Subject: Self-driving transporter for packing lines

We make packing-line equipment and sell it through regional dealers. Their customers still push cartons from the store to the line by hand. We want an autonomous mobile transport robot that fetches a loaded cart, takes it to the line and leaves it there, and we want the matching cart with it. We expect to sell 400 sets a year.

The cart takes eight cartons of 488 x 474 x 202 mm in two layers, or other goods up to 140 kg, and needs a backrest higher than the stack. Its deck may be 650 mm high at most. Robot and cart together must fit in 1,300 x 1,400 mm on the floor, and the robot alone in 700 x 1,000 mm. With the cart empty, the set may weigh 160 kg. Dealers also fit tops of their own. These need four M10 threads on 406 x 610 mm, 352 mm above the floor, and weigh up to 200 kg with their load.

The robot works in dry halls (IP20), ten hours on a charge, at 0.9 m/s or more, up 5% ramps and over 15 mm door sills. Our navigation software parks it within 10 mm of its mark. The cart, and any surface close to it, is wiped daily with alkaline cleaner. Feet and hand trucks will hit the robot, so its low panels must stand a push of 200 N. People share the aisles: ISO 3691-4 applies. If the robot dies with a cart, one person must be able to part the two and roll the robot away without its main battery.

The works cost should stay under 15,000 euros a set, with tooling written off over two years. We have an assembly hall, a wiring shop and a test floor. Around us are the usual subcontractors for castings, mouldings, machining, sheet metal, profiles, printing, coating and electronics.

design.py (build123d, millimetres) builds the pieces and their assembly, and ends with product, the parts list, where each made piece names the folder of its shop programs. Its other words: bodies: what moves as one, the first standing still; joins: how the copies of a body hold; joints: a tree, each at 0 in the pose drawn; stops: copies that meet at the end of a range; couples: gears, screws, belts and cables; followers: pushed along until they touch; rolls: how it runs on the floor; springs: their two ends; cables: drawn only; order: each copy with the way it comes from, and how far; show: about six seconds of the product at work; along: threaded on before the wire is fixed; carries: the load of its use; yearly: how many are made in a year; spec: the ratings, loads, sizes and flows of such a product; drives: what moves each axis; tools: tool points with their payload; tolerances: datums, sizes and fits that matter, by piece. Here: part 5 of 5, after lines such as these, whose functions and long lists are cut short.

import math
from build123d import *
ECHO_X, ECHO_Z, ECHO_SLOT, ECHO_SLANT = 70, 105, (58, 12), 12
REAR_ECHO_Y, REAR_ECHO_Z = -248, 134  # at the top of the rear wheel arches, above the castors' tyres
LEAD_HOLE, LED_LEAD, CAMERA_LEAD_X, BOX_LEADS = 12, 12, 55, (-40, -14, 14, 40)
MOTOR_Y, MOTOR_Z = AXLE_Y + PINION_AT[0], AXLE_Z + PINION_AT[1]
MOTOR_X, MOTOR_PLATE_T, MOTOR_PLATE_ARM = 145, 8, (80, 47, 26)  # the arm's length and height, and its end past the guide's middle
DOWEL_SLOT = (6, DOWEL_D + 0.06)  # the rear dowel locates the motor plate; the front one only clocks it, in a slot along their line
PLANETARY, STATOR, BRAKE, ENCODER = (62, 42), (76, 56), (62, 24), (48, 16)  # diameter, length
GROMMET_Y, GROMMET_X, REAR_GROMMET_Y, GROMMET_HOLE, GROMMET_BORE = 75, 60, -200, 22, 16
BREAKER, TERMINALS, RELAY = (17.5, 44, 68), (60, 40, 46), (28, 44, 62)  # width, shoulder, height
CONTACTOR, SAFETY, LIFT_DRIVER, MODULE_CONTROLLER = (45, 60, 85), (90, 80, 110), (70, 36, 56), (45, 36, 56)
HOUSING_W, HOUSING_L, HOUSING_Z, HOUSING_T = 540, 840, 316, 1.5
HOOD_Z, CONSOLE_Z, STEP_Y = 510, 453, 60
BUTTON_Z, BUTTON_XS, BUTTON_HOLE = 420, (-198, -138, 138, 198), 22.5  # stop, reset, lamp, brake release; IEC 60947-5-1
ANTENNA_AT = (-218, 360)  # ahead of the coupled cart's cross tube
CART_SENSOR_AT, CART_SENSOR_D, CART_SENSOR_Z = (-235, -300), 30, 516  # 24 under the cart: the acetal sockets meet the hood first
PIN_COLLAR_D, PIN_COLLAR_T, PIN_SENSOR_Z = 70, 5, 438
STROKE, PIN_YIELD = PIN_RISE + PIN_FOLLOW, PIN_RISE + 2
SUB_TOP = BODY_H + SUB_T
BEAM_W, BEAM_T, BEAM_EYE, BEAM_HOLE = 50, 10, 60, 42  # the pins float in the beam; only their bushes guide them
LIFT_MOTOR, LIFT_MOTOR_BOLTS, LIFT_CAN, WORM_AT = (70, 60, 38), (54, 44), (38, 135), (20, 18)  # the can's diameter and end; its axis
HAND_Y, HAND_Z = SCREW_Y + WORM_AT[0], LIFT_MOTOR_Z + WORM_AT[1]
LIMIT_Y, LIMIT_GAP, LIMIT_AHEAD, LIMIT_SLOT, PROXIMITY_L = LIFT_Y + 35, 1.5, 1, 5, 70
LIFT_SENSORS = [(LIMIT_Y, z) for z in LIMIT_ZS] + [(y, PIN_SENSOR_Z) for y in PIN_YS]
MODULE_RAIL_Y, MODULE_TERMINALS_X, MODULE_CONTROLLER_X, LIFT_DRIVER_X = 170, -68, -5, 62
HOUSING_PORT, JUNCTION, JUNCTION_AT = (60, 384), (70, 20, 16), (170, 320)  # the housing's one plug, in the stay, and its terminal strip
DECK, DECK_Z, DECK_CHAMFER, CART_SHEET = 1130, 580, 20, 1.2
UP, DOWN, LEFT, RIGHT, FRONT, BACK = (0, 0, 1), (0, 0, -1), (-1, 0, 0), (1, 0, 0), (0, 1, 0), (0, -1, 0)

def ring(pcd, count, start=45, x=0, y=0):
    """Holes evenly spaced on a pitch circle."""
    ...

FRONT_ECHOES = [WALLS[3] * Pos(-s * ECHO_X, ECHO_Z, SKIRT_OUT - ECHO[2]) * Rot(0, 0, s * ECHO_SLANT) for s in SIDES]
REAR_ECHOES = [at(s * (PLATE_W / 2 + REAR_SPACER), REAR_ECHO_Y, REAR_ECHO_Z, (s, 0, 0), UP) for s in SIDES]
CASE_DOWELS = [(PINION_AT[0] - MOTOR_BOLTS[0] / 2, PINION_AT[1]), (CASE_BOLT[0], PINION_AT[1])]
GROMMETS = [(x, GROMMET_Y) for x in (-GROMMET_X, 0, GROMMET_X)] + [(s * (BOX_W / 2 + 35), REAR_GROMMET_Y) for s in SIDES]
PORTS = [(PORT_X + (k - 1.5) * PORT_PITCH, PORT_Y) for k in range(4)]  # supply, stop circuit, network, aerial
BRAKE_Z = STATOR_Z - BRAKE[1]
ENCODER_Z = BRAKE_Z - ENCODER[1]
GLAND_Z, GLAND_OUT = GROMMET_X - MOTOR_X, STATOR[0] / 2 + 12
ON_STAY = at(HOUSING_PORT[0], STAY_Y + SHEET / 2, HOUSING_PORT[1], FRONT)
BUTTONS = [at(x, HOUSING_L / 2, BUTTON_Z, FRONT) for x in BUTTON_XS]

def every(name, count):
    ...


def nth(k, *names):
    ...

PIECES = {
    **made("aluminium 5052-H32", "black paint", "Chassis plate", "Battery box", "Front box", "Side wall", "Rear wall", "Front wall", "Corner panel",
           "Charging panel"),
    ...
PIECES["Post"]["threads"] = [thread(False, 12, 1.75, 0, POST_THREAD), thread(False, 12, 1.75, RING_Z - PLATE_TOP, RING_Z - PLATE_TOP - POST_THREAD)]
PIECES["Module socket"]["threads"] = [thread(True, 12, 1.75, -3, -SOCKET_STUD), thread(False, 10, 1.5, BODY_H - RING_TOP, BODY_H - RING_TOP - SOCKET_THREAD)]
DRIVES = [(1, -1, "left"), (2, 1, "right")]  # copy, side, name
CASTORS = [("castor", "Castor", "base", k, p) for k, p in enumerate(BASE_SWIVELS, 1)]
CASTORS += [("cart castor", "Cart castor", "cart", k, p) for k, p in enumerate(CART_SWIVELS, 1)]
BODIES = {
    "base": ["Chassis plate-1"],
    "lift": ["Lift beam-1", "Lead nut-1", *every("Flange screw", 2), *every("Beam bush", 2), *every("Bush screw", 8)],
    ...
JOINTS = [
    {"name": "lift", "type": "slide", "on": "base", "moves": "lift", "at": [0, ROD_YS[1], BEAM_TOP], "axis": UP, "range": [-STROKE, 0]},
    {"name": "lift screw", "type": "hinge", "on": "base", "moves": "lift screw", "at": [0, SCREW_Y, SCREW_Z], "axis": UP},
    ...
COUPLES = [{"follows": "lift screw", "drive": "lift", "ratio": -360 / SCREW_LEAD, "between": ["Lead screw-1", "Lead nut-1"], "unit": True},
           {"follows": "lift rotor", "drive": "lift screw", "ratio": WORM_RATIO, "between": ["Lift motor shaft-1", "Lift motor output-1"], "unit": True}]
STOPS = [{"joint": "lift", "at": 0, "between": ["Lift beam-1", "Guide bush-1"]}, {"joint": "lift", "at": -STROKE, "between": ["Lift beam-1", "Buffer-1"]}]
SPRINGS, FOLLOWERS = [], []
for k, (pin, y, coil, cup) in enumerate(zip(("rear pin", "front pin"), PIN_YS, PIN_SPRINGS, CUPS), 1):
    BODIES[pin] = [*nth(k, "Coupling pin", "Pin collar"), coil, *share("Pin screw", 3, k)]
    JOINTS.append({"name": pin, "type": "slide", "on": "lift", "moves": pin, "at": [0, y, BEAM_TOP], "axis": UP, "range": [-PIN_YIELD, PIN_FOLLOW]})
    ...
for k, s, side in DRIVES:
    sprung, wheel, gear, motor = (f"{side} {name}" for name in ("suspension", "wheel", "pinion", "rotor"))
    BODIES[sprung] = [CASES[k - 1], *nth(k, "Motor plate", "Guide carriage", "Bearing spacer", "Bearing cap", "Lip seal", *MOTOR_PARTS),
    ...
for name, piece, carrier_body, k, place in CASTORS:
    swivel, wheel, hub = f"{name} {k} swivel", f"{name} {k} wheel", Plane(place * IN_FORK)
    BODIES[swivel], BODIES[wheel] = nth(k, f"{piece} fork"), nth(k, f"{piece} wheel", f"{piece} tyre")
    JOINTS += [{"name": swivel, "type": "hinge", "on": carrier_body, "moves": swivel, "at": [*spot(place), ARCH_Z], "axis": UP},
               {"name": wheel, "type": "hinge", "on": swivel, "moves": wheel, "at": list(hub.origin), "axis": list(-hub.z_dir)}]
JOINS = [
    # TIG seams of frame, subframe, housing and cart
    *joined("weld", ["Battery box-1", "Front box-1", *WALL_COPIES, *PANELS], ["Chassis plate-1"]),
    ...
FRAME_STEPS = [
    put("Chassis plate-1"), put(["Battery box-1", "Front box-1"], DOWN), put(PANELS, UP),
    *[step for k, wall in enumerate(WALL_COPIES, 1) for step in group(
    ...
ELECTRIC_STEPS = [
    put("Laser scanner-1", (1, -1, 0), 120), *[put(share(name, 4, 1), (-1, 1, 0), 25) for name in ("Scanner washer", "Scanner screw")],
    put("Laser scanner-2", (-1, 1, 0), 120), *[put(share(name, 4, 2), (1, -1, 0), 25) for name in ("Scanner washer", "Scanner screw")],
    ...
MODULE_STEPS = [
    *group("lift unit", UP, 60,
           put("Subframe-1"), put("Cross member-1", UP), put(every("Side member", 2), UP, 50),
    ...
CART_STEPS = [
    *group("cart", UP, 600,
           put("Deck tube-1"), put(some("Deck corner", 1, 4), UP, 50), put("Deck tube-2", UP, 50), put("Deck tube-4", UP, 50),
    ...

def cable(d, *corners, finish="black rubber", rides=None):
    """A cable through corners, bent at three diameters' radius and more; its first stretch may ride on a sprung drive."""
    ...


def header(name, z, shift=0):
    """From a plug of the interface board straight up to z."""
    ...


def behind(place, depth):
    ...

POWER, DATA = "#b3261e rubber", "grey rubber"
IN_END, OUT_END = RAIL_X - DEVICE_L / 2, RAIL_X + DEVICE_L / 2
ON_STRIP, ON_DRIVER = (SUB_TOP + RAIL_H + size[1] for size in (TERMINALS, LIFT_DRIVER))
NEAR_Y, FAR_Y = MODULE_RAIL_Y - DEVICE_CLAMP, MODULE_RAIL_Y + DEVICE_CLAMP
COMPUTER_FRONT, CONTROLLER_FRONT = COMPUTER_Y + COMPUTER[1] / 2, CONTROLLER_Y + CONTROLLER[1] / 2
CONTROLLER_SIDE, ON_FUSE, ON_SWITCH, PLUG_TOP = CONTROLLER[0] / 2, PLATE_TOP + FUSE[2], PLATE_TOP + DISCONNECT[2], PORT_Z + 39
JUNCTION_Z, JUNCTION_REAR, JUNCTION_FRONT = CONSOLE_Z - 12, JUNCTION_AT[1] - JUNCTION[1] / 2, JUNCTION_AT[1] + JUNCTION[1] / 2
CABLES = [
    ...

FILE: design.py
    cable(5, (60, NEAR_Y, ON_DRIVER), (60, NEAR_Y, 430), (120, 20, 430), (120, -20, HAND_Z), (120, HAND_Y + LIFT_CAN[0] / 2, HAND_Z), finish=POWER),
    # The three safety sensors meet the safety plug's lead at the terminals, where the module controller reads them too; the upper limit goes to it alone
    *[cable(3, (-width / 2 - LIMIT_GAP - PROXIMITY_L, y, z), (lane, y, z), (lane, 50, over), (lane, 95, over), (x, NEAR_Y, over), (x, NEAR_Y, end))
      for (y, z), width, lane, x, over, end in zip(LIFT_SENSORS, (BEAM_W, BEAM_W, PIN_COLLAR_D, PIN_COLLAR_D), (-118, -124, -130, -118),
                                                   (-87, -11, -72, -57), (416, 440, 424, 432), (ON_STRIP, ON_DRIVER, ON_STRIP, ON_STRIP))],
    cable(4, (MODULE_TERMINALS_X + TERMINALS[0] / 2, 140, 390), (MODULE_CONTROLLER_X - MODULE_CONTROLLER[0] / 2, 140, 390), finish=DATA),
    # Housing: buttons, lamp and cart sensor meet at its terminal strip. Its lead and the aerial's lie in loops of 750,
    # so that the housing is lifted off first and unplugged after.
    *[cable(4, behind(button, HOUSING_T + 38), (x, y, z), (end, y, z), (end, JUNCTION_FRONT, JUNCTION_Z))
      for button, x, y, z, end in zip(BUTTONS, BUTTON_XS, (356, 362), (414, 429), (175, 160))],
    *[cable(4, behind(button, HOUSING_T + 38), (x, 370, BUTTON_Z), (x, JUNCTION_FRONT, JUNCTION_Z)) for button, x in zip(BUTTONS[2:], BUTTON_XS[2:])],
    cable(3, (*CART_SENSOR_AT, CART_SENSOR_Z - PROXIMITY_L), (*CART_SENSOR_AT, 425), (CART_SENSOR_AT[0], 240, 444), (150, 240, 444), (150, JUNCTION_REAR, JUNCTION_Z)),
    cable(6, (190, JUNCTION_REAR, JUNCTION_Z), (190, 100, 430), (245, 100, 384), (245, 408, 384), (HOUSING_PORT[0], 408, HOUSING_PORT[1]), behind(ON_STAY, -39)),
    *[cable(4, behind(ON_STAY * Pos(shift, 0), 18), (HOUSING_PORT[0] + shift, 300, HOUSING_PORT[1]), (x + 50, 240, over), (x, FAR_Y, over), (x, FAR_Y, z))
      for shift, x, over, z in ((-3, -62, 436, ON_STRIP), (3, 8, 426, ON_DRIVER))],
    cable(3, (*ANTENNA_AT, CONSOLE_Z - 14), (*ANTENNA_AT, 410), (-240, 110, 410), (-150, 110, 410), (-150, 315, 415), (-20, 315, 415), (*PORTS[3], 415), (*PORTS[3], PLUG_TOP)),
]
for k, s, side in DRIVES:
    brake_x, encoder_x = s * (MOTOR_X + BRAKE_Z + BRAKE[1] / 2), s * (MOTOR_X + ENCODER_Z + ENCODER[1] / 2)
    sprung, encoder_y = f"{side} suspension", MOTOR_Y + ENCODER[0] / 2 + 6
    CABLES += [
        # Motor, brake and the encoder's two outputs, each with a bow of slack under the plate
        cable(7, (s * GROMMET_X, MOTOR_Y + GLAND_OUT, MOTOR_Z), (s * GROMMET_X, -4, MOTOR_Z), (s * GROMMET_X, GROMMET_Y, 72), (s * GROMMET_X, GROMMET_Y, 188),
              (s * GROMMET_X, CONTROLLER_FRONT, 188), finish=POWER, rides=sprung),
        cable(3, (brake_x, MOTOR_Y + BRAKE[0] / 2 + 6, MOTOR_Z), (brake_x, -10, MOTOR_Z), (5 * s, GROMMET_Y, 78), (5 * s, GROMMET_Y, 188),
              (30 * s, CONTROLLER_FRONT, 188), rides=sprung),
        cable(3, (encoder_x, encoder_y, MOTOR_Z + 2), (encoder_x, -15, MOTOR_Z + 2), (2 * s, GROMMET_Y - 4, 84), (2 * s, GROMMET_Y - 4, 183),
              (15 * s, CONTROLLER_FRONT, 183), finish=DATA, rides=sprung),
        cable(3, (encoder_x, encoder_y, MOTOR_Z - 2), (encoder_x, -15, MOTOR_Z - 2), (2 * s, GROMMET_Y + 4, 72), (2 * s, GROMMET_Y + 4, 192),
              (60, 220 - 4 * s, 192), (IN_END, 220 - 4 * s, 192), finish=DATA, rides=sprung),
        # Front and rear ultrasonic sensor
        cable(3, *header("front echo", 288, 3 * s), (3 * s - 20, 300, 288), (s * BOX_LEADS[-1], 328, 288), (s * BOX_LEADS[-1], 328, ECHO_Z),
              (s * BOX_LEADS[-1], 360, ECHO_Z), (s * ECHO_X, 392, ECHO_Z), behind(FRONT_ECHOES[k - 1], 0)),
        cable(3, *header("rear echo", 270, 3 * s), (*GROMMETS[2 + k], 270), (*GROMMETS[2 + k], 140), (s * 195, REAR_ECHO_Y, REAR_ECHO_Z), behind(REAR_ECHOES[k - 1], 0)),
    ]

product = {
    "name": "Autonomous transport robot with pin module and cart",
    "yearly": 400,
    "pieces": PIECES,
    "bodies": BODIES,
    "joins": JOINS,
    "joints": JOINTS,
    "stops": STOPS,
    "couples": COUPLES,
    "springs": SPRINGS,
    "followers": FOLLOWERS,
    # Wheels: 0.8 N m x 18 x 0.9 gives 13 N m; the controller allows 9 for good and 20 for seconds, on sills; 167 rpm is 1.1 m/s.
    # Spring and drive press each wheel down with 300 N, driving or braking, so 9 N m (144 N) needs a friction of 0.48, and 0.54 at a ramp's foot.
    # The train of 283 kg asks 6.1 N m up 5 %. At a friction of 0.8 the floor takes 15 N m; sills are taken rolling, not from rest.
    # Its own 950 N and the pins' 330 hold the robot down with 138 N m backward and 224 forward; at 9 N m the cart asks 119 with cartons, 130 with 140 kg.
    # With a cart on, the controller therefore caps starts, and braking in reverse, at 8 N m, which asks 116.
    # The brake gives 0.35 x 18 / 0.9 = 7 N m: friction 0.37, 101 N m of pitching, and 200 N of hold against 139 on 5 %. The resistors add 1.4 at full speed.
    # Lift: 0.19 N m x 10 x 0.7 on a 3 mm lead at 35 % gives 970 N, and the two pin springs ask 500 at most; 300 rpm is 15 mm/s.
    "drives": [*[{"joint": f"{side} wheel", "by": nth(k, "Motor stator", "Motor rotor"), "rated": 9, "peak": 20, "speed": 1000, "brake": True}
                 for k, s, side in DRIVES],
               {"joint": "lift", "by": ["Lift motor-1", "Lift motor output-1"], "rated": 750, "peak": 970, "speed": 15}],
    "tools": [{"on": "Subframe-1", "at": [0, 0, SUB_TOP], "payload_kg": 200}],  # the base's rating, module included; the cart is towed
    "rolls": {"along": FRONT, "wheels": [[f"{side} wheel", f"Tread-{k}"] for k, s, side in DRIVES]
              + [[f"{name} {k} wheel", f"{piece} tyre-{k}"] for name, piece, _, k, _ in CASTORS]},
    "cables": CABLES,
    "order": FRAME_STEPS + ELECTRIC_STEPS + MODULE_STEPS + CART_STEPS,
    "show": [
        {"light": True, "seconds": 0.3},
        {"move": {"roll": 300, "cart castor 1 swivel": -80, "cart castor 2 swivel": -80, "castor 1 swivel": 15}, "seconds": 1.2},
        {"move": {"lift": -STROKE}, "seconds": 0.8},
        {"move": {"roll": 300 + DECK, "dock": DECK}, "seconds": 1.6},
        {"move": {"lift": 0}, "seconds": 0.7},
        {"move": {"lift": -STROKE}, "seconds": 0.7},
        {"move": {"roll": 300, "dock": 0}, "seconds": 1.6},
        {"move": {"lift": 0}, "seconds": 0.8},
    ],
    "carries": [{"on": every("Module socket", 4), "newtons": 1962}, {"on": ["Subframe-1"], "newtons": 1962}, {"on": ["Deck sheet-1"], "newtons": 1400}],
    # The dowel slot's flanks are finished in the set-up that bores the motor's seat and reams the other dowel's hole.
    "tolerances": {"Motor plate": {"features": [{"at": [*p, MOTOR_PLATE_T / 2], "place": 0.02} for p in ring(DOWEL_SLOT[1], 2, 90, *CASE_DOWELS[1])]}},
    "spec": {
        "grams": 125000,
        "volts": 24, "run_hours": 10, "ip": 20,
        "mates": [["Module socket-1", "M10"]],
    },
}
